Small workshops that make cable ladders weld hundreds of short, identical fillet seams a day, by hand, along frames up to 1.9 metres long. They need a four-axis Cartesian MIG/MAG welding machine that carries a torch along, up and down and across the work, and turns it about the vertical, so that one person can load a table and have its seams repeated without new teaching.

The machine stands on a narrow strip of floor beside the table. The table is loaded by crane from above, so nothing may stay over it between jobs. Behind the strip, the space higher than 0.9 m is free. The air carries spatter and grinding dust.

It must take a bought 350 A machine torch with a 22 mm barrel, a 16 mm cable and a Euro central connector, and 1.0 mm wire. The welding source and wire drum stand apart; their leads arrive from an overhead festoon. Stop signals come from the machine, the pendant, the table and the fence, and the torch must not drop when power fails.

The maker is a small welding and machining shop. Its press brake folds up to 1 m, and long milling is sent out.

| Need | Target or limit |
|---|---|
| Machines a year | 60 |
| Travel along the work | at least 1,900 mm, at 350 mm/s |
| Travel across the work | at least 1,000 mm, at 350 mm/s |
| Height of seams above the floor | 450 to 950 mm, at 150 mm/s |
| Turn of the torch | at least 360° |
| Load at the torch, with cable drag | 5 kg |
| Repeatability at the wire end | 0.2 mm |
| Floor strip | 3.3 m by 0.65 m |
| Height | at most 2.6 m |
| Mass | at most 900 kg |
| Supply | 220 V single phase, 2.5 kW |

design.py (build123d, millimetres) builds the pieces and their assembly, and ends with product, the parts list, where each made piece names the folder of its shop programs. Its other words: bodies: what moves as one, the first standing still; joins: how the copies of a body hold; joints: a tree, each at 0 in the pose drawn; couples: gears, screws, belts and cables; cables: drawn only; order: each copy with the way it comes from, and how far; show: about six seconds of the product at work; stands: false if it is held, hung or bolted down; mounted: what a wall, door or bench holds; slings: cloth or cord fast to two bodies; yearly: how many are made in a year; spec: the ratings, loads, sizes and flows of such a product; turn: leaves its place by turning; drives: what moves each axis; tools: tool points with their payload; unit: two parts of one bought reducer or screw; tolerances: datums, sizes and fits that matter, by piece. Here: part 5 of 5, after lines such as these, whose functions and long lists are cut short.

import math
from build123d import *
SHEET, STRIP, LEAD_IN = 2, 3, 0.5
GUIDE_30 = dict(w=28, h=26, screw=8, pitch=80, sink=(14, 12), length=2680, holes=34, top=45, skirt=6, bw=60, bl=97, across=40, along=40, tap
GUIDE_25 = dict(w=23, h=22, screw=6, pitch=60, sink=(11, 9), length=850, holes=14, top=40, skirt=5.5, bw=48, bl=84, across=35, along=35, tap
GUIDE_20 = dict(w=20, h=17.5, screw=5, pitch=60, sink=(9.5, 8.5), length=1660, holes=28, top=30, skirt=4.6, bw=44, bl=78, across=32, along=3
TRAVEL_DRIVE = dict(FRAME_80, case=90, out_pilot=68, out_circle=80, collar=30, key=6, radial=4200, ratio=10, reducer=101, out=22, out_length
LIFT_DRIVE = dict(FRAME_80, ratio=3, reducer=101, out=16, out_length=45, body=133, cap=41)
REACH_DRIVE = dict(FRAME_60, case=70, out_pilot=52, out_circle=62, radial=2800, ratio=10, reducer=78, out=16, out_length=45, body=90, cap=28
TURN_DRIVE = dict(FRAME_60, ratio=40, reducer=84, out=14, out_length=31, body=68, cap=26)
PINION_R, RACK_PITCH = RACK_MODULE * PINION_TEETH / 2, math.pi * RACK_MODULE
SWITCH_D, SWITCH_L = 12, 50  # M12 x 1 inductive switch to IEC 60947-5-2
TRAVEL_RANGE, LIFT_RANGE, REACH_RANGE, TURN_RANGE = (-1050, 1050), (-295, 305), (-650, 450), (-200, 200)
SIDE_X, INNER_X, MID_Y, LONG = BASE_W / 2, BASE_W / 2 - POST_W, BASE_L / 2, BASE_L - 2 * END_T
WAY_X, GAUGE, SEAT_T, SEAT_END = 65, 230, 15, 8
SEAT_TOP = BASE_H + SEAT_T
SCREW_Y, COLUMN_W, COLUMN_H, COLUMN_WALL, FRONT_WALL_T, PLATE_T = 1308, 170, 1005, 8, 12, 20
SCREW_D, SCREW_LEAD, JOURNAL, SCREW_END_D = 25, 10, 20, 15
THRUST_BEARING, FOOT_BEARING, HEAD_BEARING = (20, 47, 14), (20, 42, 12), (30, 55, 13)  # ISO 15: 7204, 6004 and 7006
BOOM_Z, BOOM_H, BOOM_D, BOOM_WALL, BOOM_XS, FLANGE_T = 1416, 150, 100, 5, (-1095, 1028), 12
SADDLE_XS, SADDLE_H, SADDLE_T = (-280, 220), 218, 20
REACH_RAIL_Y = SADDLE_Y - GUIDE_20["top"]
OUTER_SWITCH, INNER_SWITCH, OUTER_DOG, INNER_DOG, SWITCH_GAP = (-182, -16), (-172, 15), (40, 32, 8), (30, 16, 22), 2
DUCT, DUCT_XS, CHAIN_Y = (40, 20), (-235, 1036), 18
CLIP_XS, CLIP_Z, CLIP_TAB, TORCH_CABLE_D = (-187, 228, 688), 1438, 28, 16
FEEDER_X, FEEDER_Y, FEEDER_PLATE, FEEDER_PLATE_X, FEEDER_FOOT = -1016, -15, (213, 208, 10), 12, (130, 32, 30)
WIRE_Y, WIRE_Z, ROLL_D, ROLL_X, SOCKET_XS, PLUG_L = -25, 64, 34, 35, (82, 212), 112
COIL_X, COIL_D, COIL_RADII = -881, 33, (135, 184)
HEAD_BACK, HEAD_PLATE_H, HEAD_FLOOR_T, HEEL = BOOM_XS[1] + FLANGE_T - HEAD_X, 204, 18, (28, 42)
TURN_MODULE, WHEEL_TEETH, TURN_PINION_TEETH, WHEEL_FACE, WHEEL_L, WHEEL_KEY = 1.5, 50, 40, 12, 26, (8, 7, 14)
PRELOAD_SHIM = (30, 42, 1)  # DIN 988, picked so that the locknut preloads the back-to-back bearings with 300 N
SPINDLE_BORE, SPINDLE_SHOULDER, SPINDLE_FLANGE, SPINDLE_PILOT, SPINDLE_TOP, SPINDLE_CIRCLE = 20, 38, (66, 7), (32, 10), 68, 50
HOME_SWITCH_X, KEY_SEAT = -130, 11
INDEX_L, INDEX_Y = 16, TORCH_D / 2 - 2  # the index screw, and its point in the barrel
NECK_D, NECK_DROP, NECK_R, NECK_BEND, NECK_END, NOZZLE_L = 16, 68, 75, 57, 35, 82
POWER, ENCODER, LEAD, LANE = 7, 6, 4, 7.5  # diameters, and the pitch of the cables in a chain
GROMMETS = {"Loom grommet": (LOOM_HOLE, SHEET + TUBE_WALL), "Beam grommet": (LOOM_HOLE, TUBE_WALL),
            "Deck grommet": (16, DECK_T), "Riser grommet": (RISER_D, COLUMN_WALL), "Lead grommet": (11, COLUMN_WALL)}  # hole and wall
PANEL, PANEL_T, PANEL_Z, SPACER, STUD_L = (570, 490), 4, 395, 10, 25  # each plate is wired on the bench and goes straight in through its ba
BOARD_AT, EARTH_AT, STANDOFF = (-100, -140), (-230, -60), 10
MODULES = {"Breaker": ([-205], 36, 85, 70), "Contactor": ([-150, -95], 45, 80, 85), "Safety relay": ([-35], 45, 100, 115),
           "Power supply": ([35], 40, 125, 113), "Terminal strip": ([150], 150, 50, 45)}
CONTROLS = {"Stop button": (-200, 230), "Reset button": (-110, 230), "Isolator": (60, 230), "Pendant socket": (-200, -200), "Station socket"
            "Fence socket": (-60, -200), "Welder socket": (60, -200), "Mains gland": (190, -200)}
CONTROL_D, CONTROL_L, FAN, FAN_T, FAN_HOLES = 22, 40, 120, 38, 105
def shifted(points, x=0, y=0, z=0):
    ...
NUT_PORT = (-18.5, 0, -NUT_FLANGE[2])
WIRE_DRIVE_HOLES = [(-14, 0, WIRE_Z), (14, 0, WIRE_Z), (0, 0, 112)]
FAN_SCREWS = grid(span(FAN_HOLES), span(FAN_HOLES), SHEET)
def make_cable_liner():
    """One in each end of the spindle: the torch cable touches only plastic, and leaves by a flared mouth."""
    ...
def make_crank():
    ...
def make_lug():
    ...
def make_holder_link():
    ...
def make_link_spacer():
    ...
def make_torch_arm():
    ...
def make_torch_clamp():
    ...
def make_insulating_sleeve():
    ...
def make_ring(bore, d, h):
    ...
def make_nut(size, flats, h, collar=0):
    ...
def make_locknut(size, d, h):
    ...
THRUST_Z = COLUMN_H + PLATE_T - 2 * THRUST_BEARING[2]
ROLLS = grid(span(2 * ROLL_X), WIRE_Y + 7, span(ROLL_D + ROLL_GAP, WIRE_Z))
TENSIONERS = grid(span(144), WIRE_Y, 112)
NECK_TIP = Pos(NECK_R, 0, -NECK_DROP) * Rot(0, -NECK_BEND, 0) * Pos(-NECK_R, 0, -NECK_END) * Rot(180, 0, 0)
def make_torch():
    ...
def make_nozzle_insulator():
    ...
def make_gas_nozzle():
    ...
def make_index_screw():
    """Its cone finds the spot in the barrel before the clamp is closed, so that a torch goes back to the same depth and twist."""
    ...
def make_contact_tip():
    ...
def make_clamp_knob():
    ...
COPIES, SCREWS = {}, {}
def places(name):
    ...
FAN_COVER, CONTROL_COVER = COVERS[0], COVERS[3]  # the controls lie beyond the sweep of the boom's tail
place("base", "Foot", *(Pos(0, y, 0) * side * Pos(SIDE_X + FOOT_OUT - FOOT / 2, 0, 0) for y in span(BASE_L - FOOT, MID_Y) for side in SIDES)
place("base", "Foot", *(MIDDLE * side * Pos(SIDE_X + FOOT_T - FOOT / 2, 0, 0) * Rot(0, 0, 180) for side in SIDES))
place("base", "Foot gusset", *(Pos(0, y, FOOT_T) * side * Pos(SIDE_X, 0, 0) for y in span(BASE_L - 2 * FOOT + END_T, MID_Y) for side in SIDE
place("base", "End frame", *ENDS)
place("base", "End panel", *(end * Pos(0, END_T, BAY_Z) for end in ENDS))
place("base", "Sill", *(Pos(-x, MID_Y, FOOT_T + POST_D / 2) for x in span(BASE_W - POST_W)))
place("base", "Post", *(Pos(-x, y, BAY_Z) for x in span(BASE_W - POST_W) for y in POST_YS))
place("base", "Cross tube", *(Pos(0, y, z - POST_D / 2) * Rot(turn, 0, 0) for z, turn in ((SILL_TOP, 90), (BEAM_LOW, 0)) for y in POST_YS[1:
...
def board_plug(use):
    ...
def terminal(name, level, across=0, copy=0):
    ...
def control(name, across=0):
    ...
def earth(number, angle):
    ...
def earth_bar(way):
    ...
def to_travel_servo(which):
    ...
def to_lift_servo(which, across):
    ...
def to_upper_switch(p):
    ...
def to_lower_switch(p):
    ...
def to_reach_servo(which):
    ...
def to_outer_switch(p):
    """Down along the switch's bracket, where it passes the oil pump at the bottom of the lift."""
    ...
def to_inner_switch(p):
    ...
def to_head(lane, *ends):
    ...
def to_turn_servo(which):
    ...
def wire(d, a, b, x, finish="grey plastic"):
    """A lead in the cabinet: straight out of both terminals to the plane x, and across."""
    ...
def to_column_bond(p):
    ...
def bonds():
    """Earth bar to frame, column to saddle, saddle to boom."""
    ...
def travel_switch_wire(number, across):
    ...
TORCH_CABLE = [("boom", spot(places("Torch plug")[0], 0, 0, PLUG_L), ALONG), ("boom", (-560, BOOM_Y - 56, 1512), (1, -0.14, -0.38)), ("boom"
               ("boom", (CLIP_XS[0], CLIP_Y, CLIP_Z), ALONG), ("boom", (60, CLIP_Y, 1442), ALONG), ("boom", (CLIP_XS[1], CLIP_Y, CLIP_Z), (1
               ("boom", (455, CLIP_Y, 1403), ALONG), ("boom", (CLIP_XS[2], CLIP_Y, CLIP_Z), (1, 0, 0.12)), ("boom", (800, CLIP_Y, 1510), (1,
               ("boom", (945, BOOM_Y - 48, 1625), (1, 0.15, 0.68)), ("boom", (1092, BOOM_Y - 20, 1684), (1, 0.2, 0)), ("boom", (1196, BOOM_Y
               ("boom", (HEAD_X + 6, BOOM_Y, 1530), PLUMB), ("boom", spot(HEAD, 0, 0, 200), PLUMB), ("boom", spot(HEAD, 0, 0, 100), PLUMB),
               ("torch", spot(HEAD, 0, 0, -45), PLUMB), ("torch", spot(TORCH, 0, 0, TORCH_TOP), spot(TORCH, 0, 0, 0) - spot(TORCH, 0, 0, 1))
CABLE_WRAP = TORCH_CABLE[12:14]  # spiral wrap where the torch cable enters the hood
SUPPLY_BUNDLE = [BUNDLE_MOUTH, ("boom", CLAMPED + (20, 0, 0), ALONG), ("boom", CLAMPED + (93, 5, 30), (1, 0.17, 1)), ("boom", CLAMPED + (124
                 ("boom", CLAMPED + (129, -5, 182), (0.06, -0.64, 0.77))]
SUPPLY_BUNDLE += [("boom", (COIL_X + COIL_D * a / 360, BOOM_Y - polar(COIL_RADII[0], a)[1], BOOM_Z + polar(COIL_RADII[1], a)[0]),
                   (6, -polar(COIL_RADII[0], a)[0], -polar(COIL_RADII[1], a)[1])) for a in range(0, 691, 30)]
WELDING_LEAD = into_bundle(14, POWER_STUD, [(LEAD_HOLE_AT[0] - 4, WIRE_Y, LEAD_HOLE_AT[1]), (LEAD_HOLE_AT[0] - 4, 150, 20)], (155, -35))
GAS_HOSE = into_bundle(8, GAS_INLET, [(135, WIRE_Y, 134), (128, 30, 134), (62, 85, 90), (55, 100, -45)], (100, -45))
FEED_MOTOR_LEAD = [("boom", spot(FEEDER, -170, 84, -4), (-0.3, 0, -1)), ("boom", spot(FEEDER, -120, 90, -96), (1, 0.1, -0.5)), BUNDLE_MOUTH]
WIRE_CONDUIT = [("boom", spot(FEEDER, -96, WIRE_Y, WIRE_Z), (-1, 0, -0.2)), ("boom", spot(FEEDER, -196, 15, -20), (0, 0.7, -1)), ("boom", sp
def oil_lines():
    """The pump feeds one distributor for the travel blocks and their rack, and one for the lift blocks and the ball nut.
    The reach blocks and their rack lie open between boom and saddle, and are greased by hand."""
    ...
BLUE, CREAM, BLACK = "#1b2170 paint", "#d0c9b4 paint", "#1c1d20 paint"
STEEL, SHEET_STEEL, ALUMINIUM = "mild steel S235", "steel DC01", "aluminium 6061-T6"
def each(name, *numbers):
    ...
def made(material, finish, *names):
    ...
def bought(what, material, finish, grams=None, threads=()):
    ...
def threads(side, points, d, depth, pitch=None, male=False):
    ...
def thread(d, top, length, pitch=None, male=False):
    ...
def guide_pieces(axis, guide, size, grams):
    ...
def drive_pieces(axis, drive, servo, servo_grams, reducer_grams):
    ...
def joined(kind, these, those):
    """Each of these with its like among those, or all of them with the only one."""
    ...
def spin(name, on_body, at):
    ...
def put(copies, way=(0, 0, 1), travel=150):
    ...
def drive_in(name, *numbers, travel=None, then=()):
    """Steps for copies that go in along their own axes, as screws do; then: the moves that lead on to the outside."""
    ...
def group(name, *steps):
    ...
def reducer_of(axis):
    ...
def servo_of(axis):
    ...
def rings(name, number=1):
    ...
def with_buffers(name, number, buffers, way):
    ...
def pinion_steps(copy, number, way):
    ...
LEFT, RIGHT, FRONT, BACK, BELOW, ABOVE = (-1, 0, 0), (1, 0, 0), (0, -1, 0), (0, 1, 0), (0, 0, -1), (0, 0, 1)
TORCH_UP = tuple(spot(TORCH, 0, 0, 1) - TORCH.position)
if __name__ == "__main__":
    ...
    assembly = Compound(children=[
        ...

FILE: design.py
        *placed("Spindle locknut", make_locknut(HEAD_BEARING[0], 44, 10.9)),  # Spindle locknut
        *placed("Preload shim", make_ring(*PRELOAD_SHIM)),  # Preload shim
        *placed("Cable liner", make_cable_liner()),  # Cable liner
        *placed("Crank", make_crank()),  # Crank
        *screws("Crank screw"),  # Crank screw
        *placed("Lug", make_lug()),  # Lug
        *screws("Lug screw"),  # Lug screw
        *placed("Holder link", make_holder_link()),  # Holder link
        *placed("Link spacer", make_link_spacer()),  # Link spacer
        *screws("Link bolt"),  # Link bolt
        *placed("Link nut", make_nut(10, 16, 8.4, 3)),  # Link nut
        *placed("Torch arm", make_torch_arm()),  # Torch arm
        *placed("Torch clamp", make_torch_clamp()),  # Torch clamp
        *screws("Clamp screw"),  # Clamp screw
        *placed("Clamp knob", make_clamp_knob()),  # Clamp knob
        *placed("Insulating sleeve", make_insulating_sleeve()),  # Insulating sleeve
        *placed("Torch", make_torch()),  # Torch
        *placed("Contact tip", make_contact_tip()),  # Contact tip
        *placed("Index screw", make_index_screw()),  # Index screw
        *placed("Nozzle insulator", make_nozzle_insulator()),  # Nozzle insulator
        *placed("Gas nozzle", make_gas_nozzle()),  # Gas nozzle
    ])

product = {
    "name": "Four-axis Cartesian welding robot",
    "yearly": 60,
    "pieces": {
        **made(STEEL, BLUE, "Foot", "Foot gusset", "End frame", "Sill", "Post", "Cross tube", "Cabinet floor", "Guard beam", "Middle beam", "Tray beam", "Deck", "Gutter", "Travel stop"),
        **made(SHEET_STEEL, BLUE, "End panel", "Side panel", "Service cover", "Fan cover", "Control cover"),
        **made(SHEET_STEEL, CREAM, "Side guard", "Tow arm", "Lift chain tray", "Reach switch bracket", "Head hood", "Head cheek"),
        **made(SHEET_STEEL, BLACK, "Switch bridge", "Lift chain bracket", "Reach chain bracket", "Pinion guard", "Reach guard"),
        **made(STEEL, CREAM, "Chain tray", "Column foot", "Column left side", "Column right side", "Column front", "Column back", "Column cap", "Boom", "Boom flange",
               "End plate", "Head plate", "Head gusset"),
        **made(STEEL, "steel", "Master seat", "Travel seat", "Lift seat", "Reach seat", "Rack seat"),
        **made(STEEL, "blackened steel", "Carriage", "Striker", "Travel motor plate", "Reach motor plate", "Stop block", "Foot bearing block", "Nut bracket", "Top plate",
               "Lift stop", "Lift striker", "Outer dog", "Inner dog"),
        **made(STEEL, BLACK, "Cable duct"),
        **made("steel C45", "blackened steel", "Bearing cup", "Pedestal", "Turn pinion", "Spindle gear"),
        **made("alloy steel 42CrMo4", "blackened steel", "Rack pinion", "Travel pinion"),
        "Spindle": {"folder": "spindle", "material": "steel C45", "finish": "blackened steel", "threads": thread(HEAD_BEARING[0], SPINDLE_TOP, 12, 1.5, male=True)},
        "Saddle": {"folder": "saddle", "material": STEEL, "finish": "blackened steel", "threads": threads("-Y", [(INNER_SWITCH[0], 0, INNER_SWITCH[1])], SWITCH_D, SADDLE_T, 1)},
        "Head floor": {"folder": "head_floor", "material": ALUMINIUM, "finish": "aluminium", "threads": threads("-Z", [(HOME_SWITCH_X, 0, 0)], SWITCH_D, HEAD_FLOOR_T, 1)},
        **made(ALUMINIUM, "aluminium", "Gear case", "Crank", "Lug", "Holder link", "Link spacer", "Torch arm"),
        **made(ALUMINIUM, "black anodised aluminium", "Torch clamp"),
        **made("phenolic laminate", "#33373c plastic", "Feeder plate", "Feeder foot", "Insulating sleeve", "Socket bracket"),
        **made("acetal (POM)", "black plastic", "Cable liner"),
        **made(STEEL, "zinc steel", "Electrical plate", "Drive plate"),
        **made("FR4", "green plastic", "Relay board"),
        # Screws without a locking nut are set with medium thread lock, the earth and bond screws with their serrated terminals, on bare metal
        **{name: {"bought": f"{standard} M{size}x{length}", "finish": "blackened steel"} for name, (standard, size, length) in SCREWS.items()},
        "Washer M6": {"bought": "ISO7089 M6"}, "Washer M8": {"bought": "ISO7089 M8"}, "Chain nut": {"bought": "ISO7040 M5"}, "Link nut": {"bought": "ISO7040 M10"},
        "Column dowel": {"bought": "ISO2338 10x30"}, "Top plate dowel": {"bought": "ISO2338 8x30"}, "Case dowel": {"bought": "ISO2338 5x20"},
        "Guide pin": {"bought": "ISO2338 8x30"}, "Flange dowel": {"bought": "ISO2338 10x24"}, "Floor dowel": {"bought": "ISO2338 5x20"}, "Plate nut": {"bought": "ISO7040 M6"},
        **guide_pieces("Travel", GUIDE_30, 30, 880), **guide_pieces("Lift", GUIDE_25, 25, 510), **guide_pieces("Reach", GUIDE_20, 20, 300),
        **drive_pieces("Travel", TRAVEL_DRIVE, "750 W 2.4 N m", 2900, 3200),
        **drive_pieces("Lift", LIFT_DRIVE, "750 W 2.4 N m with 24 V spring-applied brake 3.2 N m", 3700, 2100),
        **drive_pieces("Reach", REACH_DRIVE, "400 W 1.27 N m", 1400, 1600),
        **drive_pieces("Turn", TURN_DRIVE, "200 W 0.64 N m", 1000, 1200),
        "Travel rack": bought("rack module 2, 24 x 24, cut to 2237, hardened C45", "steel", "blackened steel"),
        "Reach rack": bought("rack module 2, 24 x 24, cut to 1181, hardened C45", "steel", "blackened steel"),
        "Shaft end washer": bought("shaft end washer 5.5 x 28 x 4", "steel", "blackened steel"),
        "Ball screw": bought("ball screw SFU2510 with flanged nut, ends machined", "steel", "steel", threads=thread(JOURNAL, THRUST_Z + 42, 14, 1, male=True)),
        "Ball nut": bought("ball screw SFU2510 with flanged nut, ends machined", "steel", "steel", threads=threads("-Z", [NUT_PORT], 6, 6)),
        **{f"Thrust bearing {ring}": bought("angular contact ball bearing 7204 B-2RS, 20 x 47 x 14", "steel", "steel", 55) for ring in ("inner", "outer")},
        **{f"Foot bearing {ring}": {"bought": "BEARING 6004"} for ring in ("inner", "outer")},
        **{f"Spindle bearing {ring}": bought("angular contact ball bearing 7006 B-2RS, 30 x 55 x 13", "steel", "steel", 58) for ring in ("inner", "outer")},
        "Lift locknut": bought("locknut GUK M20x1 with nylon insert", "steel", "blackened steel", threads=thread(JOURNAL, 9.6, 9.6, 1)),
        "Foot shim": bought("laminated shim 68 x 24 x 1, peels by 0.05", "steel", "steel"),
        "Hood trim": bought("edge trim for 2 mm sheet, 160 long", "rubber EPDM", "black rubber"),
        "Bearing shim": bought("shim DIN 988 37 x 47 x 0.5", "steel", "steel"),
        "Preload shim": bought("shim DIN 988 30 x 42 x 1", "steel", "steel"),
        "Spindle locknut": bought("locknut GUK M30x1.5 with nylon insert", "steel", "blackened steel", threads=thread(HEAD_BEARING[0], 10.9, 10.9, 1.5)),
        "Coupling": bought("jaw coupling 38 x 50, keyed clamp hubs 15 and 16, 21 N m", "aluminium", "aluminium", 140),
        "Spindle key": bought("parallel key DIN 6885 A 8x7x14", "steel", "steel"),
        "Travel buffer": bought("rubber buffer 50 x 40 with M10 stud", "rubber NBR", "black rubber", 130, thread(10, 0, 10, male=True)),
        "Small buffer": bought("polyurethane buffer 25 x 25, 90 Shore A, with M6 stud", "polyurethane", "black rubber", 22, thread(6, 0, 10, male=True)),
        "Limit switch": bought("inductive proximity switch M12x1, 24 V PNP, 4 mm", "brass", "chrome", 28, thread(SWITCH_D, SWITCH_L - 8, SWITCH_L - 8, 1, male=True)),
        "Switch nut": bought("sensor lock nut M12x1", "brass", "chrome", threads=thread(SWITCH_D, 4, 4, 1)),
        "Travel bellows": bought("pleated way bellows 318 wide, flame-resistant, 130 to 2350 long, with end frames", "fabric", "#26282a plastic", 1800),
        "Upper bellows": bought("pleated bellows 170 wide, flame-resistant, 70 to 740 long, with end frames", "fabric", "#26282a plastic", 350),
        "Lower bellows": bought("pleated bellows 170 wide, flame-resistant, 70 to 740 long, with end frames", "fabric", "#26282a plastic", 350),
        "Travel drag chain": bought("closed drag chain 27 x 60, R82, 1640 long, with end brackets", "PA6", "#2c2d2f plastic", 1700),
        "Lift drag chain": bought("closed drag chain 27 x 60, R82, 1170 long, with end brackets", "PA6", "#2c2d2f plastic", 1200),
        "Reach drag chain": bought("closed drag chain 17 x 45, R38, 1000 long, with end brackets", "PA6", "#2c2d2f plastic", 500),
        "Oil pump": bought("manual lubrication pump 0.18 l", "aluminium", "#a89f94 plastic", 450),
        "Oil distributor": bought("five-way oil distributor with metering units, for 4 mm tube", "aluminium", "aluminium", 70),
        "Oil fitting": bought("swivel fitting M6 for 4 mm oil tube", "brass", "brass", threads=thread(6, 0, 5, male=True)),
        "Rack oiler": bought("drip nozzle M6 for 4 mm oil tube", "brass", "brass", threads=thread(6, 0, 5, male=True)),
        "Grease nipple": bought("funnel grease nipple DIN 3405 C M6, 90 degrees", "steel", "zinc steel", threads=thread(6, 0, 5, male=True)),
        "Bundle clamp": bought("hose clamp DIN 3015 for 33 mm", "PP", "black plastic"),
        "Cable clip": bought("P-clip DIN 3016 for 18 mm", "steel", "zinc steel"),
        "Wire drive": bought("four-roll wire drive with pressure arms", "aluminium", "aluminium", 600, threads("-Y", shifted(ROLLS, y=-14), 5, 12)
                             + threads("+X", [(SOCKET_XS[0], WIRE_Y, WIRE_Z)], 10, 14) + threads("+Z", shifted(TENSIONERS, z=24), 6, 24, male=True)),
        "Feed roll": bought("feed roll 34 with a V groove for 1.0 mm wire", "steel", "steel"),
        "Feed pinion": bought("insulating pinion of the wire drive", "PA6-GF30", "black plastic"),
        "Insulating bush": bought("insulating shoulder bush for M5, 8 x 12", "PA6-GF30", "black plastic"),
        "Tension knob": bought("pressure knob M6 of the wire drive", "PA6", "black plastic", threads=thread(6, 30, 30)),
        "Torch socket": bought("Euro central torch socket with gas nipple and power stud", "brass", "brass", 350, thread(10, 0, 12, male=True) + thread(16, SOCKET_XS[1] - SOCKET_XS[0], 14, 1.5)),
        "Feed motor": bought("wire feed worm gearmotor 24 V 80 W, suppressed", "steel", "zinc steel", 2600, threads("-Y", shifted(WIRE_DRIVE_HOLES, y=FEEDER_PLATE[2] / 2), 5, 12)),
        "Torch plug": bought("Euro central plug of the torch cable", "PA6-GF30", "black plastic", 220, thread(16, 0, 12, 1.5, male=True)),
        "Torch": bought("MIG machine torch 350 A, air-cooled, with swan neck and tip adaptor", "copper", "black plastic", 700,
                        [{"male": male, "d": d, "pitch": 1, "from": list(spot(NECK_TIP, 0, 0, a)), "to": list(spot(NECK_TIP, 0, 0, b))} for male, d, a, b in ((True, 12, 0, 14), (False, 6, 56, 47))]),
        "Contact tip": bought("contact tip M6 for 1.0 mm wire", "copper", "copper", threads=thread(6, 0, 8, male=True)),
        "Nozzle insulator": bought("nozzle insulator M12x1 to M16x1", "phenolic laminate", "black plastic", threads=thread(12, 16, 16, 1) + thread(16, 16, 12, 1, male=True)),
        "Gas nozzle": bought("gas nozzle 14 mm", "brass", "brass", threads=thread(16, 17, 13, 1)),
        "Index screw": bought("plastic set screw M6x16 with cone point", "PA6-GF30", "black plastic", threads=thread(6, INDEX_L, 13.5, male=True)),
        "Clamp knob": bought("star knob 42 with M8x45 stud", "PA6-GF30", "black plastic", 55, thread(8, 0, 45, male=True)),
        "Plate spacer": bought("spacer sleeve 8.4 x 16 x 10", "steel", "zinc steel"),
        "Weld stud": bought("weld stud ISO 13918 PT M6x25", "mild steel S235", "steel", threads=thread(6, STUD_L, STUD_L - 2, male=True)),
        "Duct spacer": bought("spacer sleeve 4.3 x 8 x 18", "steel", "zinc steel"),
        "Boom plug": bought("ribbed insert for tube 150 x 100 x 5", "LDPE", "black plastic"),
        **{name: bought(f"rubber grommet for a {hole} hole in a wall of {wall}", "rubber EPDM", "black rubber") for name, (hole, wall) in GROMMETS.items()},
        "Beam grommet": bought("split sealing grommet for 15 cables, for a 50 hole in a wall of 6", "rubber NBR", "black rubber"),
        "Deck grommet": bought("oil-tight sealing grommet for a 4 mm cable, for a 16 hole in a wall of 4", "rubber NBR", "black rubber"),
        "Servo drive": bought("servo drive 220 V, to 750 W, 5 A rated, 15 A peak, with two-channel safe torque off, dynamic brake and built-in braking resistor 50 ohm 50 W", "aluminium", "dark grey plastic", 1300),
        "Controller": bought("four-axis motion controller 24 V 10 W, 24 inputs, 12 outputs", "steel", "dark grey paint", 1100),
        "Mains filter": bought("mains filter 250 V 20 A", "steel", "zinc steel", 500),
        "Top-hat rail": bought("top-hat rail EN 60715 35 x 7.5", "steel", "zinc steel"),
        "Breaker": bought("circuit breaker two-pole C16, 230 V 16 A", "PA6", "white plastic", 240),
        "Contactor": bought("contactor 230 V 25 A, with mirror contact, suppressed coil 24 V", "PA6", "grey plastic", 420),
        "Safety relay": bought("safety relay 24 V, PL e, four two-channel inputs, reset and feedback inputs, instant and delayed outputs", "PA6", "yellow plastic", 300),
        "Power supply": bought("power supply 220 V to 24 V 5 A", "aluminium", "aluminium", 600),
        "Terminal strip": bought("terminal strip 24 x 4 mm2, 32 A", "PA6", "grey plastic", 260),
        "Board standoff": bought("hexagon standoff M3x10, male and female", "brass", "brass", threads=thread(3, 0, 5, male=True) + thread(3, STANDOFF, 7)),
        **{name: bought(what, "PA6", finish, grams, thread(CONTROL_D, 0, 14, 1.5, male=True)) for name, what, finish, grams in (
            ("Stop button", "emergency stop button 22 mm, two normally closed contacts", "red plastic", 60), ("Reset button", "push button 22 mm, 24 V", "blue plastic", 35),
            ("Isolator", "rotary mains isolator switch two-pole 230 V 25 A", "yellow plastic", 120), ("Pendant socket", "circular panel socket 19-pin, for the teach pendant", "black plastic", 45),
            ("Station socket", "circular panel socket 8-pin, for the start and stop box at the work table", "black plastic", 40),
            ("Fence socket", "circular panel socket 6-pin, for the gate switch or light curtain", "black plastic", 40),
            ("Welder socket", "circular panel socket 10-pin, for the welding source", "black plastic", 40), ("Mains gland", "cable gland with strain relief for 10 mm", "black plastic", 15))},
        "Earth lug": bought("serrated ring terminal M4", "copper", "zinc steel"), "Earth nut": {"bought": "ISO10511 M4"},
        "Bond lug": bought("serrated cable lug M6 for 16 mm2", "copper", "zinc steel"), "Earth bar": bought("earth bar, ten terminals to 16 mm2", "brass", "brass"),
        "Ring nut": bought("panel nut M22x1.5", "PA6", "black plastic", threads=thread(CONTROL_D, 6, 6, 1.5)),
        "Fan": bought("axial fan 120 x 38, 24 V 6 W, with M4 inserts", "PBT-GF30", "black plastic", 300, threads("+Z", shifted(FAN_SCREWS, z=-SHEET), 4, 10)),
        "Air filter": bought("fan filter 120 with mat and M4 inserts", "ABS", "black plastic", 50, threads("+Z", shifted(FAN_SCREWS, z=-SHEET), 4, 10)),
    },

    "bodies": {body: [f"{name}-{k}" for name, copies in COPIES.items() for k, (owner, _) in enumerate(copies, 1) if owner == body] for body in (
        "base", "carriage", "saddle", "boom", "torch", "travel pinion", "travel rotor", "lift screw", "lift rotor", "reach pinion", "reach rotor", "turn pinion", "turn rotor")},
    "joins": [
        # MAG fillet and stitch welds of base, column, boom and head; the beads are left off
        *joined("weld", each("Foot"), each("Sill")), *joined("weld", each("Foot gusset"), each("Foot")), *joined("weld", each("Foot gusset"), each("Sill")),
        *joined("weld", each("Post")[:5], each("Sill", 1)), *joined("weld", each("Post")[5:], each("Sill", 2)),
        *joined("weld", each("Post")[:5], each("Guard beam")), *joined("weld", each("Post")[5:], each("Tray beam")),
        *(join for sill in each("Sill") for join in joined("weld", each("Cross tube", 1, 2, 3), [sill])),
        *joined("weld", each("Post", 2, 3, 4, 7, 8, 9), each("Cross tube", 4, 5, 6)), *joined("weld", each("Cross tube", 4, 5, 6), each("Middle beam")),
        *joined("weld", each("Cross tube", 1, 2, 3), each("Cabinet floor")),
        *(join for end in each("End frame") for join in joined("weld", each("Sill") + ["Guard beam-1", "Middle beam-1", "Tray beam-1"], [end])),
        *joined("weld", each("End panel"), each("End frame")), *joined("weld", ["Guard beam-1", "Middle beam-1", *each("End frame"), *each("Travel stop")], each("Deck")),
        *joined("weld", ["Tray beam-1", "Middle beam-1", *each("End frame")], each("Gutter")), *joined("weld", ["Travel seat-1", *each("Travel stop")], each("Guard beam")),
        *joined("weld", each("Side panel"), each("Post", 1, 2, 3, 4)), *joined("weld", each("Side panel"), each("Post", 2, 3, 4, 5)),
        *joined("weld", each("Side panel", 4) * 4 + each("Side panel", 3) * 4, each("Weld stud")),
        *joined("weld", ["Master seat-1", *each("Travel stop")], each("Middle beam")), *joined("weld", each("Lift seat"), each("Column front")),
        *([f"Column {wall}-1", f"Column {side} side-1", "weld"] for wall in ("front", "back", "cap", "foot") for side in ("left", "right")),
        *([f"Column {wall}-1", f"Column {end}-1", "weld"] for wall in ("front", "back") for end in ("cap", "foot")),
        *joined("weld", each("Reach seat") + ["Rack seat-1", "Boom flange-1"], each("Boom")),
        *joined("weld", each("Head gusset"), each("Head plate")), *joined("weld", each("Head cheek"), each("Head hood")),
        *joined("press", each("Column dowel"), each("Carriage")), *joined("press", each("Top plate dowel"), each("Column cap")), *joined("press", each("Case dowel"), each("Head floor")),
        ["Foot bearing inner-1", "Ball screw-1", "press"], ["Spindle bearing outer-1", "Head floor-1", "press"], ["Boom plug-1", "Boom-1", "press"],
        *joined("press", each("Guide pin")[:2], each("Carriage")), *joined("press", each("Guide pin")[2:], each("Saddle")), *joined("press", each("Flange dowel"), each("Boom flange")),
        *joined("press", each("Floor dowel"), each("Head floor")), *joined("press", each("Cable liner"), each("Spindle")),
        ["Spindle bearing outer-2", "Gear case-1", "press"], ["Feed pinion-1", "Feed motor-1", "press"],
        # The rubber trim and grommets hold by their lips
        ["Hood trim-1", "Head hood-1", "snap"], ["Beam grommet-1", "Tray beam-1", "snap"], ["Loom grommet-1", "Tray beam-1", "snap"],
        *joined("snap", each("Deck grommet"), each("Deck")), ["Riser grommet-1", "Column back-1", "snap"], ["Lead grommet-1", "Column right side-1", "snap"],
        ["Coupling-1", "Ball screw-1", "clamp"], ["Coupling-1", "Lift reducer output-1", "clamp"],
        ["Torch clamp-1", "Insulating sleeve-1", "clamp"], ["Insulating sleeve-1", "Torch-1", "clamp"],
        *joined("snap", [copy for name in MODULES for copy in each(name)], each("Top-hat rail")),
    ],
    # The holder's two pivots set the wire tip on the turn axis and are then bolted tight, so they aren't listed
    "joints": [
        {"name": "travel", "type": "slide", "on": "base", "moves": "carriage", "at": [WAY_X, MID_Y, SEAT_TOP], "axis": [0, 1, 0], "range": TRAVEL_RANGE},
        {"name": "lift", "type": "slide", "on": "carriage", "moves": "saddle", "at": [WAY_X, SCREW_Y, BOOM_Z], "axis": [0, 0, 1], "range": LIFT_RANGE},
        {"name": "reach", "type": "slide", "on": "saddle", "moves": "boom", "at": [WAY_X, REACH_RAIL_Y, BOOM_Z], "axis": [1, 0, 0], "range": REACH_RANGE},
        {"name": "turn", "type": "hinge", "on": "boom", "moves": "torch", "at": list(CASE.position), "axis": [0, 0, 1], "range": TURN_RANGE},
        spin("travel pinion", "carriage", TRAVEL_AT), spin("travel rotor", "carriage", places("Travel servo")[0]),
        spin("lift screw", "carriage", CUP), spin("lift rotor", "carriage", places("Lift servo")[0]),
        spin("reach pinion", "saddle", REACH_AT), spin("reach rotor", "saddle", places("Reach servo")[0]),
        spin("turn pinion", "boom", TURN_AT), spin("turn rotor", "boom", places("Turn servo")[0]),
    ],
    "couples": [
        {"follows": "travel pinion", "drive": "travel", "ratio": math.degrees(1 / PINION_R), "between": ["Travel pinion-1", "Travel rack-1"]},
        {"follows": "lift screw", "drive": "lift", "ratio": -360 / SCREW_LEAD, "between": ["Ball screw-1", "Ball nut-1"], "unit": True},
        {"follows": "reach pinion", "drive": "reach", "ratio": -math.degrees(1 / PINION_R), "between": ["Rack pinion-1", "Reach rack-1"]},
        {"follows": "turn pinion", "drive": "turn", "ratio": -WHEEL_TEETH / TURN_PINION_TEETH, "between": ["Turn pinion-1", "Spindle gear-1"]},
        *({"follows": f"{axis.lower()} rotor", "drive": output, "ratio": drive["ratio"], "between": [f"{axis} reducer input-1", f"{axis} reducer output-1"], "unit": True}
          for axis, output, drive in (("Travel", "travel pinion", TRAVEL_DRIVE), ("Lift", "lift screw", LIFT_DRIVE), ("Reach", "reach pinion", REACH_DRIVE), ("Turn", "turn pinion", TURN_DRIVE))),
    ],
    "drives": [
        {"joint": "travel", "by": servo_of("Travel"), "rated": 1050, "peak": 2500, "speed": 400},
        {"joint": "lift", "by": servo_of("Lift"), "rated": 3800, "peak": 9000, "speed": 165, "brake": True},
        {"joint": "reach", "by": servo_of("Reach"), "rated": 570, "peak": 1400, "speed": 400},
        {"joint": "turn", "by": servo_of("Turn"), "rated": 25, "peak": 50, "speed": 180},
    ],
    "tools": [{"on": "Contact tip-1", "at": list(spot(TORCH * NECK_TIP, 0, 0, NOZZLE_L)), "payload_kg": 5}],
    "slings": [["Travel bellows-1", "base", "carriage"], ["Travel bellows-2", "base", "carriage"], ["Upper bellows-1", "carriage", "saddle"], ["Lower bellows-1", "carriage", "saddle"],
               ["Travel drag chain-1", "base", "carriage"], ["Lift drag chain-1", "carriage", "saddle"], ["Reach drag chain-1", "saddle", "boom"]],
    # 220 V, 16 A: gland, isolator, breaker, filter, two contactors in series, terminal strip, four servo drives.
    # Earth: the earth bar has a terminal each for the mains, the control cover, the drive plate, the terminal strip, every drive, the frame and the moving links.
    # 16 mm2 bond the frame, and run through the chains to column, saddle and boom; the lug outside the frame takes the work table's bond, for stray welding current.
    # 24 V, 5 A: power supply behind the filter, terminal strip, controller, safety relay, relay board and fan.
    # Travel, lift, reach and turn servo: drives 1 to 4, each by a shielded power cable (4 x 1 mm2, 15 A peak) and an encoder cable through the chains.
    # Each drive's own braking resistor takes what its motor returns, above all while the lift goes down.
    # Lift brake, 24 V 0.5 A: relay K1 of the board, whose coils and contact are fed through the safety relay, by its own lead up the column.
    # Six overtravel switches and the torch's home switch: controller inputs, a lead each.
    # Safety relay, two channels each: the stop button, the pendant's stop, the stop at the work table (station socket), and the fence switch or,
    # with the pendant's key at teach, its enabling switch. The reset button restarts it through the mirror contacts of both contactors.
    # It stops in category 1: at once it tells the controller, which ends the arc and brakes all axes (0.11 s, 21 mm); after 0.3 s it drops the lift brake
    # and the arc relay, after 0.4 s the safe-torque-off inputs of every drive and both contactors. Without mains the drives brake by shorting their motors.
    # Arc start, gas and wire inching: relays K2 to K4, to the welder socket. The welding source feeds the torch (350 A) and the feed motor (24 V) through the green bundle.
    "cables": [
        cable(TORCH_CABLE_D, "#34363a rubber", TORCH_CABLE), cable(COIL_D, "#3d4d40 rubber", SUPPLY_BUNDLE), cable(14, "black rubber", FEED_MOTOR_LEAD), cable(8, "grey plastic", WIRE_CONDUIT),
        cable(14, "black rubber", WELDING_LEAD), cable(8, "#3d4d40 rubber", GAS_HOSE), cable(20, "black plastic", CABLE_WRAP),
        # motors and switches
        loom("travel power", drive_plug(0, -1), TO_CARRIAGE, to_travel_servo(0)), loom("travel encoder", drive_plug(0, 0), TO_CARRIAGE, to_travel_servo(1)),
        loom("lift power", drive_plug(1, -1), TO_CARRIAGE, to_lift_servo(0, 7)), loom("lift encoder", drive_plug(1, 0), TO_CARRIAGE, to_lift_servo(1, 0)),
        loom("brake", board_plug("brake"), TO_CARRIAGE, to_lift_servo(0, -7)),
        loom("reach power", drive_plug(2, -1), TO_SADDLE, to_reach_servo(0)), loom("reach encoder", drive_plug(2, 0), TO_SADDLE, to_reach_servo(1)),
        loom("turn power", drive_plug(3, -1), TO_SADDLE, to_turn_servo(0)), loom("turn encoder", drive_plug(3, 0), TO_SADDLE, to_turn_servo(1)),
        travel_switch_wire(1, 80), travel_switch_wire(2, -80),
        loom("lower switch", controller_plug(40, 1), TO_CARRIAGE, to_lower_switch), loom("upper switch", controller_plug(20, 1), TO_CARRIAGE, to_upper_switch),
        loom("outer switch", controller_plug(0, 1), TO_SADDLE, to_outer_switch), loom("inner switch", controller_plug(-20, 1), TO_SADDLE, to_inner_switch),
        loom("home switch", controller_plug(-40, 1), TO_SADDLE, to_head(3, spot(HEAD, HEAD_BACK + 29, -CHAIN_Y, 130), switch_lead(7, 30), switch_lead(7))),
        # mains and 24 V
        wire(8, control("Mains gland"), control("Isolator", 5), -140), wire(8, control("Isolator", -5), terminal("Breaker", 1), -60),
        wire(8, terminal("Breaker", -1), filter_plug(-1), 74), wire(8, filter_plug(1, -10), terminal("Contactor", 1), 64),
        wire(8, terminal("Contactor", -1), terminal("Contactor", 1, copy=1), 90), wire(8, terminal("Contactor", -1, copy=1), terminal("Terminal strip", -1, -60), 54),
        wire(6, filter_plug(1, 10), terminal("Power supply", 1), 44), wire(LEAD, terminal("Power supply", -1), terminal("Terminal strip", -1, -30), 70),
        *(wire(POWER, terminal("Terminal strip", 1, 66 - 12 * k), drive_plug(k, 1, 10), -12 - 8 * k) for k in range(4)),
        wire(LEAD, terminal("Terminal strip", 1, -30), controller_plug(20, -1), 124), wire(LEAD, terminal("Terminal strip", 1, -50), terminal("Safety relay", 1, 16), 70),
        wire(LEAD, terminal("Terminal strip", -1, 50), spot(FAN_COVER, 0, 0, -FAN_T), -90),
        # earth
        wire(LEAD, control("Mains gland", 7), earth_bar(0), -100, EARTH_COLOUR), wire(LEAD, earth_bar(1), terminal("Terminal strip", 1, -70), 78, EARTH_COLOUR),
        wire(LEAD, earth_bar(2), earth(0, 180), 110, EARTH_COLOUR), wire(LEAD, earth_bar(3), earth(1, 0), -90, EARTH_COLOUR),
        *(wire(LEAD, earth_bar(4 + k), drive_plug(k, 0.75, 10), 36 - 5 * k, EARTH_COLOUR) for k in range(4)),
        loom("bond", earth_bar(8), TO_CARRIAGE, to_column_bond, EARTH_COLOUR), *bonds(),
        # safety circuit
        wire(5, control("Stop button"), terminal("Safety relay", 1, 8), -80), wire(6, control("Pendant socket", -6), terminal("Safety relay", 1, 0), -70),
        wire(5, control("Station socket", -5), terminal("Safety relay", 1, -8), -52), wire(5, control("Fence socket"), terminal("Safety relay", 1, -16), -40),
        wire(LEAD, control("Reset button"), terminal("Safety relay", 0.7), -30), wire(LEAD, terminal("Safety relay", 0.7, 16), controller_plug(-95, -1), 60),
        *(wire(5, terminal("Safety relay", -1, -8 - 8 * k), terminal("Contactor", -0.4, 12, k), 64 + 10 * k) for k in range(2)),
        *(wire(LEAD, terminal("Safety relay", -0.7, 16 - 8 * k), drive_plug(k, -0.25, -14), 12 - 5 * k) for k in range(4)),
        wire(LEAD, terminal("Safety relay", -1, 12), board_plug("supply"), 30),
        # signals
        *(wire(5, controller_plug(92 - 14 * k, 0), drive_plug(k, 1.25, -10), -50 - 6 * k) for k in range(4)),
        wire(6, controller_plug(80, -1), board_plug("controller"), -76), wire(6, board_plug("welder"), control("Welder socket", 4), -110),
        wire(LEAD, controller_plug(50, -1), control("Welder socket", -5), -116), wire(8, controller_plug(-70, -1), control("Pendant socket", 4), -125),
        wire(LEAD, controller_plug(-40, -1), control("Station socket", 5), -108),
        *oil_lines(),
    ],
    "order": [
        # base weldment
        put(each("Foot")), put(each("Sill")), put(each("Foot gusset")), put(each("Cross tube", 1, 2, 3)), put(each("Cabinet floor")), put(each("Post")[:5]),
        put(each("Side panel"), LEFT, 500), put(each("Weld stud"), LEFT), put(each("Post")[5:]),
        put(each("Cross tube", 4, 5, 6)), put(["Guard beam-1", "Middle beam-1", "Tray beam-1"]), put(["Deck-1", "Gutter-1"]),
        *(step for k, way in ((1, FRONT), (2, BACK)) for step in (
            group(f"end {k}", put(each("End frame", k)), put(each("End panel", k), [-v for v in way])), put([f"@end {k}"], way))),
        put(["Master seat-1", "Travel seat-1", *each("Travel stop")]),
        # travel rails, rack, buffers and switches
        put(each("Travel rail")), *drive_in("Travel rail screw"), put(each("Travel rack")), *drive_in("Travel rack screw"),
        put(each("Deck grommet")), put(each("Switch bridge")), *drive_in("Bridge screw"), *drive_in("Travel buffer", travel=20), put(each("Limit switch", 1, 2)), put(each("Switch nut", 1, 2)),
        put(each("Travel block", 1, 3), BACK, 1400), put(each("Travel block", 2, 4), FRONT, 1400), *drive_in("Oil fitting", 1, 2, 3, 4, travel=20),

        # carriage with the travel drive
        group("travel drive", put(each("Travel motor plate")), put(reducer_of("Travel")), *drive_in("Travel reducer screw"), *pinion_steps("Travel pinion-1", 1, BELOW)),
        group("carriage", put(each("Carriage")), put(["@travel drive"], BELOW), put(each("Washer M8")), *drive_in("Travel plate screw"), put(each("Striker"), BELOW),
              *drive_in("Striker screw"), *drive_in("Jack screw"), put(each("Column dowel")), put(each("Tow arm"), LEFT), *drive_in("Tow arm screw"),
              put(each("Guide pin", 1, 2), BELOW), put(["Oil distributor-1", "Rack oiler-1"], BELOW), *drive_in("Distributor screw", 1, 2),
              put(each("Pinion guard"), LEFT), *drive_in("Pinion guard screw")),
        put(["@carriage"]), *drive_in("Travel block screw"), put(servo_of("Travel")), *drive_in("Travel servo screw"),
        # lift drive and column, on the bench
        group("lift reducer", put(each("Pedestal")), put(reducer_of("Lift")), *drive_in("Lift reducer screw", travel=120), *drive_in("Lock screw")),
        group("ball screw", put(["Ball screw-1", "Ball nut-1"]), put(each("Nut bracket"), ABOVE, 700), *drive_in("Nut flange screw"), *drive_in("Oil fitting", 9, travel=20),
              put(each("Top plate")), put(each("Bearing cup")), put(rings("Thrust bearing", 1)), put(rings("Thrust bearing", 2)), put(each("Lift locknut")), put(each("Bearing shim")),
              put(each("Coupling")), put(["@lift reducer"]), *drive_in("Pedestal screw", travel=200, then=[(150, -150, 0)]), put(rings("Foot bearing"), BELOW)),
        group("column", put(each("Column front")), put(each("Lift seat"), FRONT), put(each("Column foot"), BELOW), put(each("Column cap")), put(each("Column left side"), LEFT),
              put(each("Column right side"), RIGHT), put(each("Column back"), BACK), put(each("Lift rail"), FRONT), *drive_in("Lift rail screw"),
              put(each("Lift block", 1, 2), ABOVE, 650), put(each("Lift block", 3, 4), ABOVE, 600), *drive_in("Oil fitting", 5, 6, 7, 8, travel=20),
              put(each("Foot shim"), FRONT), put(each("Foot bearing block"), FRONT), *drive_in("Foot block screw"),
              put(each("Top plate dowel")), {"put": ["@ball screw"], "path": [[0, 0, 30], [0, -250, 0]]}, *drive_in("Top plate screw"),
              *with_buffers("Lift stop", 1, (1, 2), FRONT), *with_buffers("Lift stop", 2, (3, 4), FRONT), *drive_in("Lift stop screw"), put(servo_of("Lift")), *drive_in("Lift servo screw"),
              *drive_in("Limit switch", 3, 4, travel=20), *drive_in("Switch nut", 3, 4, travel=50), put(each("Riser grommet"), BACK), put(each("Lead grommet"), RIGHT)),
        put(["@column"], ABOVE, 300), *drive_in("Column bolt"), put(each("Oil pump"), LEFT), *drive_in("Pump screw"),
        group("saddle", put(each("Saddle")), *drive_in("Guide pin", 3, 4, 5, 6, travel=40), *drive_in("Lift striker", travel=40), *drive_in("Lift striker screw"),
              put(each("Oil distributor", 2), BACK), *drive_in("Distributor screw", 3, 4)),
        put(["@saddle"], FRONT), *drive_in("Lift block screw"), *drive_in("Nut bracket screw"),
        put(["Upper bellows-1", "Lower bellows-1"], FRONT), *drive_in("Lift bellows screw"),
        # boom and reach drive
        group("boom", put(each("Boom")), put(each("Rack seat"), BACK), put(each("Reach seat"), BACK), put(each("Boom flange"), RIGHT), put(each("Reach rail"), BACK),
              *drive_in("Reach rail screw"), put(each("Reach rack"), BACK), *drive_in("Reach rack screw"),
              *(step for k, way in ((1, LEFT), (2, LEFT), (3, RIGHT), (4, RIGHT)) for step in (
                  group(f"reach block {k}", put(each("Reach block", k)), *drive_in("Grease nipple", k, travel=20)), put([f"@reach block {k}"], way, 1100))),
              *(step for k in range(1, 5) for step in with_buffers("Stop block", k, [k + 4], BACK)), *drive_in("Stop screw"),
              put(each("Outer dog"), BELOW), *drive_in("Outer dog screw"), put(each("Inner dog"), BACK), *drive_in("Inner dog screw")),
        put(["@boom"], FRONT), *drive_in("Reach block screw"), *drive_in("Bond lug", travel=20), *drive_in("Bond screw"),
        group("reach drive", put(each("Reach motor plate")), put(reducer_of("Reach"), BACK), *drive_in("Reach reducer screw"), *pinion_steps("Rack pinion-1", 2, FRONT)),
        put(["@reach drive"], BACK), put(each("Washer M6"), BACK), *drive_in("Reach plate screw"), put(servo_of("Reach"), BACK), *drive_in("Reach servo screw"),
        {"put": each("Reach guard"), "path": [[-80, 0, 0], [0, 150, 0]]}, *drive_in("Reach guard screw"),
        put(["Lift chain bracket-1", "Reach switch bracket-1"], BACK, 60), put(each("Reach chain bracket")), *drive_in("Bracket screw"),
        *drive_in("Limit switch", 5, 6, travel=50), *drive_in("Switch nut", 5, 6, travel=50), put(each("Lift chain tray"), BACK, 100), *drive_in("Lift tray screw"),
        # head
        group("gear case", put(each("Gear case")), put(rings("Spindle bearing", 2)), put(reducer_of("Turn")), *drive_in("Turn reducer screw"), *pinion_steps("Turn pinion-1", 3, BELOW)),
        group("spindle", put(each("Head floor")), put(each("Case dowel") + each("Floor dowel")), put(rings("Spindle bearing", 1), BELOW), put(each("Spindle"), BELOW), put(each("Spindle key"), RIGHT),
              put(each("Spindle gear")), put(each("Preload shim")), put(["@gear case"]), *drive_in("Case screw"), put(each("Spindle locknut")), put(each("Cable liner", 1)),
              put(each("Limit switch", 7)), put(each("Switch nut", 7)), put(servo_of("Turn")), *drive_in("Turn servo screw")),
        group("head bracket", put(each("Head plate")), put(each("Head gusset"), LEFT)),
        put(each("Flange dowel"), RIGHT), put(["@head bracket"], RIGHT), *drive_in("Head screw"), put(["@spindle"], BELOW, 250), *drive_in("Head floor screw"),
        group("head cover", put(each("Head hood")), put(each("Head cheek", 1), FRONT), put(each("Head cheek", 2), BACK), *drive_in("Hood trim", travel=40)),
        put(["@head cover"], ABOVE, 260), *drive_in("Cheek screw"),
        # holder and torch
        group("crank", put(each("Crank")), put(each("Lug"), BELOW), *drive_in("Lug screw")), put(["@crank"], BELOW), *drive_in("Crank screw"), put(each("Cable liner", 2), BELOW),
        group("torch", put(each("Torch arm")), put(each("Torch clamp"), FRONT), *drive_in("Clamp screw"), put(each("Insulating sleeve"), TORCH_UP),
              put(each("Torch"), [-v for v in TORCH_UP]), *drive_in("Index screw", travel=50), *drive_in("Clamp knob", travel=60), *drive_in("Contact tip", travel=30),
              *drive_in("Nozzle insulator", travel=100), *drive_in("Gas nozzle", travel=100)),
        put(each("Holder link", 1), FRONT), *drive_in("Link bolt"), put(each("Link spacer"), BACK), put(["@torch"], BACK), put(each("Holder link", 2), BACK), put(each("Link nut"), BACK),
        # wire feeder
        put(["Feeder foot-1", "Socket bracket-1"]), *drive_in("Feeder foot screw"), *drive_in("Socket bracket screw"), put(each("Feeder plate"), FRONT), *drive_in("Feeder plate screw"),
        group("wire drive", put(each("Wire drive")), put(each("Torch socket"), RIGHT, 30)), {"put": ["@wire drive"], "path": [[-30, 0, 0], [0, -150, 0]]}, put(each("Insulating bush"), FRONT),
        group("feed motor", put(each("Feed motor")), put(each("Feed pinion"), FRONT)), put(["@feed motor"], BACK), *drive_in("Wire drive screw"),
        put(each("Feed roll", 1, 3), FRONT), put(each("Feed roll", 2, 4), FRONT), *drive_in("Roll screw"), put(each("Tension knob")), put(each("Torch plug"), RIGHT, 30),
        put(each("Cable clip"), FRONT), *drive_in("Clip screw"), put(each("Bundle clamp"), BACK), *drive_in("Bundle clamp screw"),
        # electrics: two plates, wired and tested on the bench
        group("drive plate", put(each("Drive plate")), put(each("Servo drive") + each("Board standoff"), LEFT), *drive_in("Unit screw", *range(1, 9)),
              put(each("Relay board"), LEFT), *drive_in("Board screw"), put(each("Earth lug", 1), LEFT, 30), *drive_in("Earth screw", 1)),
        group("electrical plate", put(each("Electrical plate")), put(["Controller-1", "Mains filter-1", "Earth bar-1", "Top-hat rail-1"], LEFT), *drive_in("Unit screw", *range(9, 18)),
              put([copy for name in MODULES for copy in each(name)], LEFT)),
        put(each("Plate spacer"), LEFT, 500), put(["@drive plate"], LEFT, 500), put(["@electrical plate"], LEFT, 500), put(each("Plate nut"), LEFT, 500),
        # chains, bellows, guards and covers; a chain's fixed end is screwed down while the chain lies unrolled
        put(each("Chain tray"), LEFT), *drive_in("Tray screw"), put(each("Loom grommet"), ABOVE, 60), *drive_in("Beam grommet", travel=30, then=[(-150, 0, 0)]),
        {"put": each("Travel drag chain"), "path": [[0, 0, 26], [-150, 0, 0]]},
        {"put": each("Lift drag chain"), "path": [[-8, 0, 0], [0, 0, 900]]}, put(each("Reach drag chain"), FRONT), *drive_in("Chain screw", 1, 2, travel=45, then=[(-150, 0, 0)]),
        *drive_in("Chain screw", 5, 6, travel=45, then=[(-150, 0, 0)]), *drive_in("Chain screw", 7, 8, travel=45, then=[(0, 0, 60), (-150, 0, 0)]),
        *drive_in("Chain screw", 9, 10, travel=35, then=[(0, -150, 0)]), *drive_in("Chain screw", 3, 4, 11, 12, travel=45),
        *drive_in("Chain nut", 1, 2, travel=15, then=[(-150, 0, 0)]), *drive_in("Chain nut", 3, 4, 7, 8, travel=20), *drive_in("Chain nut", 5, 6, travel=10, then=[(0, 0, 500)]),
        put(each("Duct spacer"), FRONT), {"put": each("Cable duct"), "path": [[0, 0, 22], [0, -150, 0]]}, *drive_in("Duct screw"), put(each("Boom plug"), LEFT, 200),
        *(step for k, way in ((1, FRONT), (2, BACK)) for step in (
            group(f"bellows {k}", put(each("Travel bellows", k)), put(each("End plate", k), way), *drive_in("Travel bellows screw", *range(3 * k - 2, 3 * k + 1), then=[(0, 0, -80)])),
            put([f"@bellows {k}"], way, 1300))),
        *drive_in("End plate screw"), *drive_in("Travel bellows screw", *range(7, 13)), put(each("Side guard"), RIGHT), *drive_in("Guard screw"),
        group("control cover", put(each("Control cover")), put([f"{name}-1" for name in CONTROLS], LEFT), put(each("Ring nut"), RIGHT), put(each("Air filter"), RIGHT),
              *drive_in("Fan screw", 1, 2, 3, 4), *drive_in("Earth screw", 2), put(each("Earth lug", 2), RIGHT), put(each("Earth nut"), RIGHT)),
        group("fan cover", put(each("Fan cover")), put(each("Fan"), RIGHT), *drive_in("Fan screw", 5, 6, 7, 8)),
        put(["@control cover"], LEFT), put(["@fan cover"], LEFT), put(each("Service cover"), LEFT), *drive_in("Cover screw"),
    ],
    "show": [
        {"move": {"travel": -400, "reach": 200, "lift": -150, "turn": -90}, "seconds": 1.6},
        {"move": {"reach": -380}, "seconds": 1.6, "steady": True},
        {"move": {"travel": -330, "turn": 110}, "seconds": 1.8},
        {"move": {"travel": 0, "lift": 0, "reach": 0, "turn": 0}, "seconds": 1.6},
    ],
    "tolerances": {"together": [["Head floor", "Gear case"], ["Column cap", "Top plate"], ["Carriage", "Column foot"], ["Boom flange", "Head plate"]]},
    "stands": False,
    "mounted": each("Foot", 1, 2, 3, 4),  # anchored to the floor; the two middle feet only stand on it
    "spec": {"grams": 800000, "volts": 220, "watts": 2500},
}
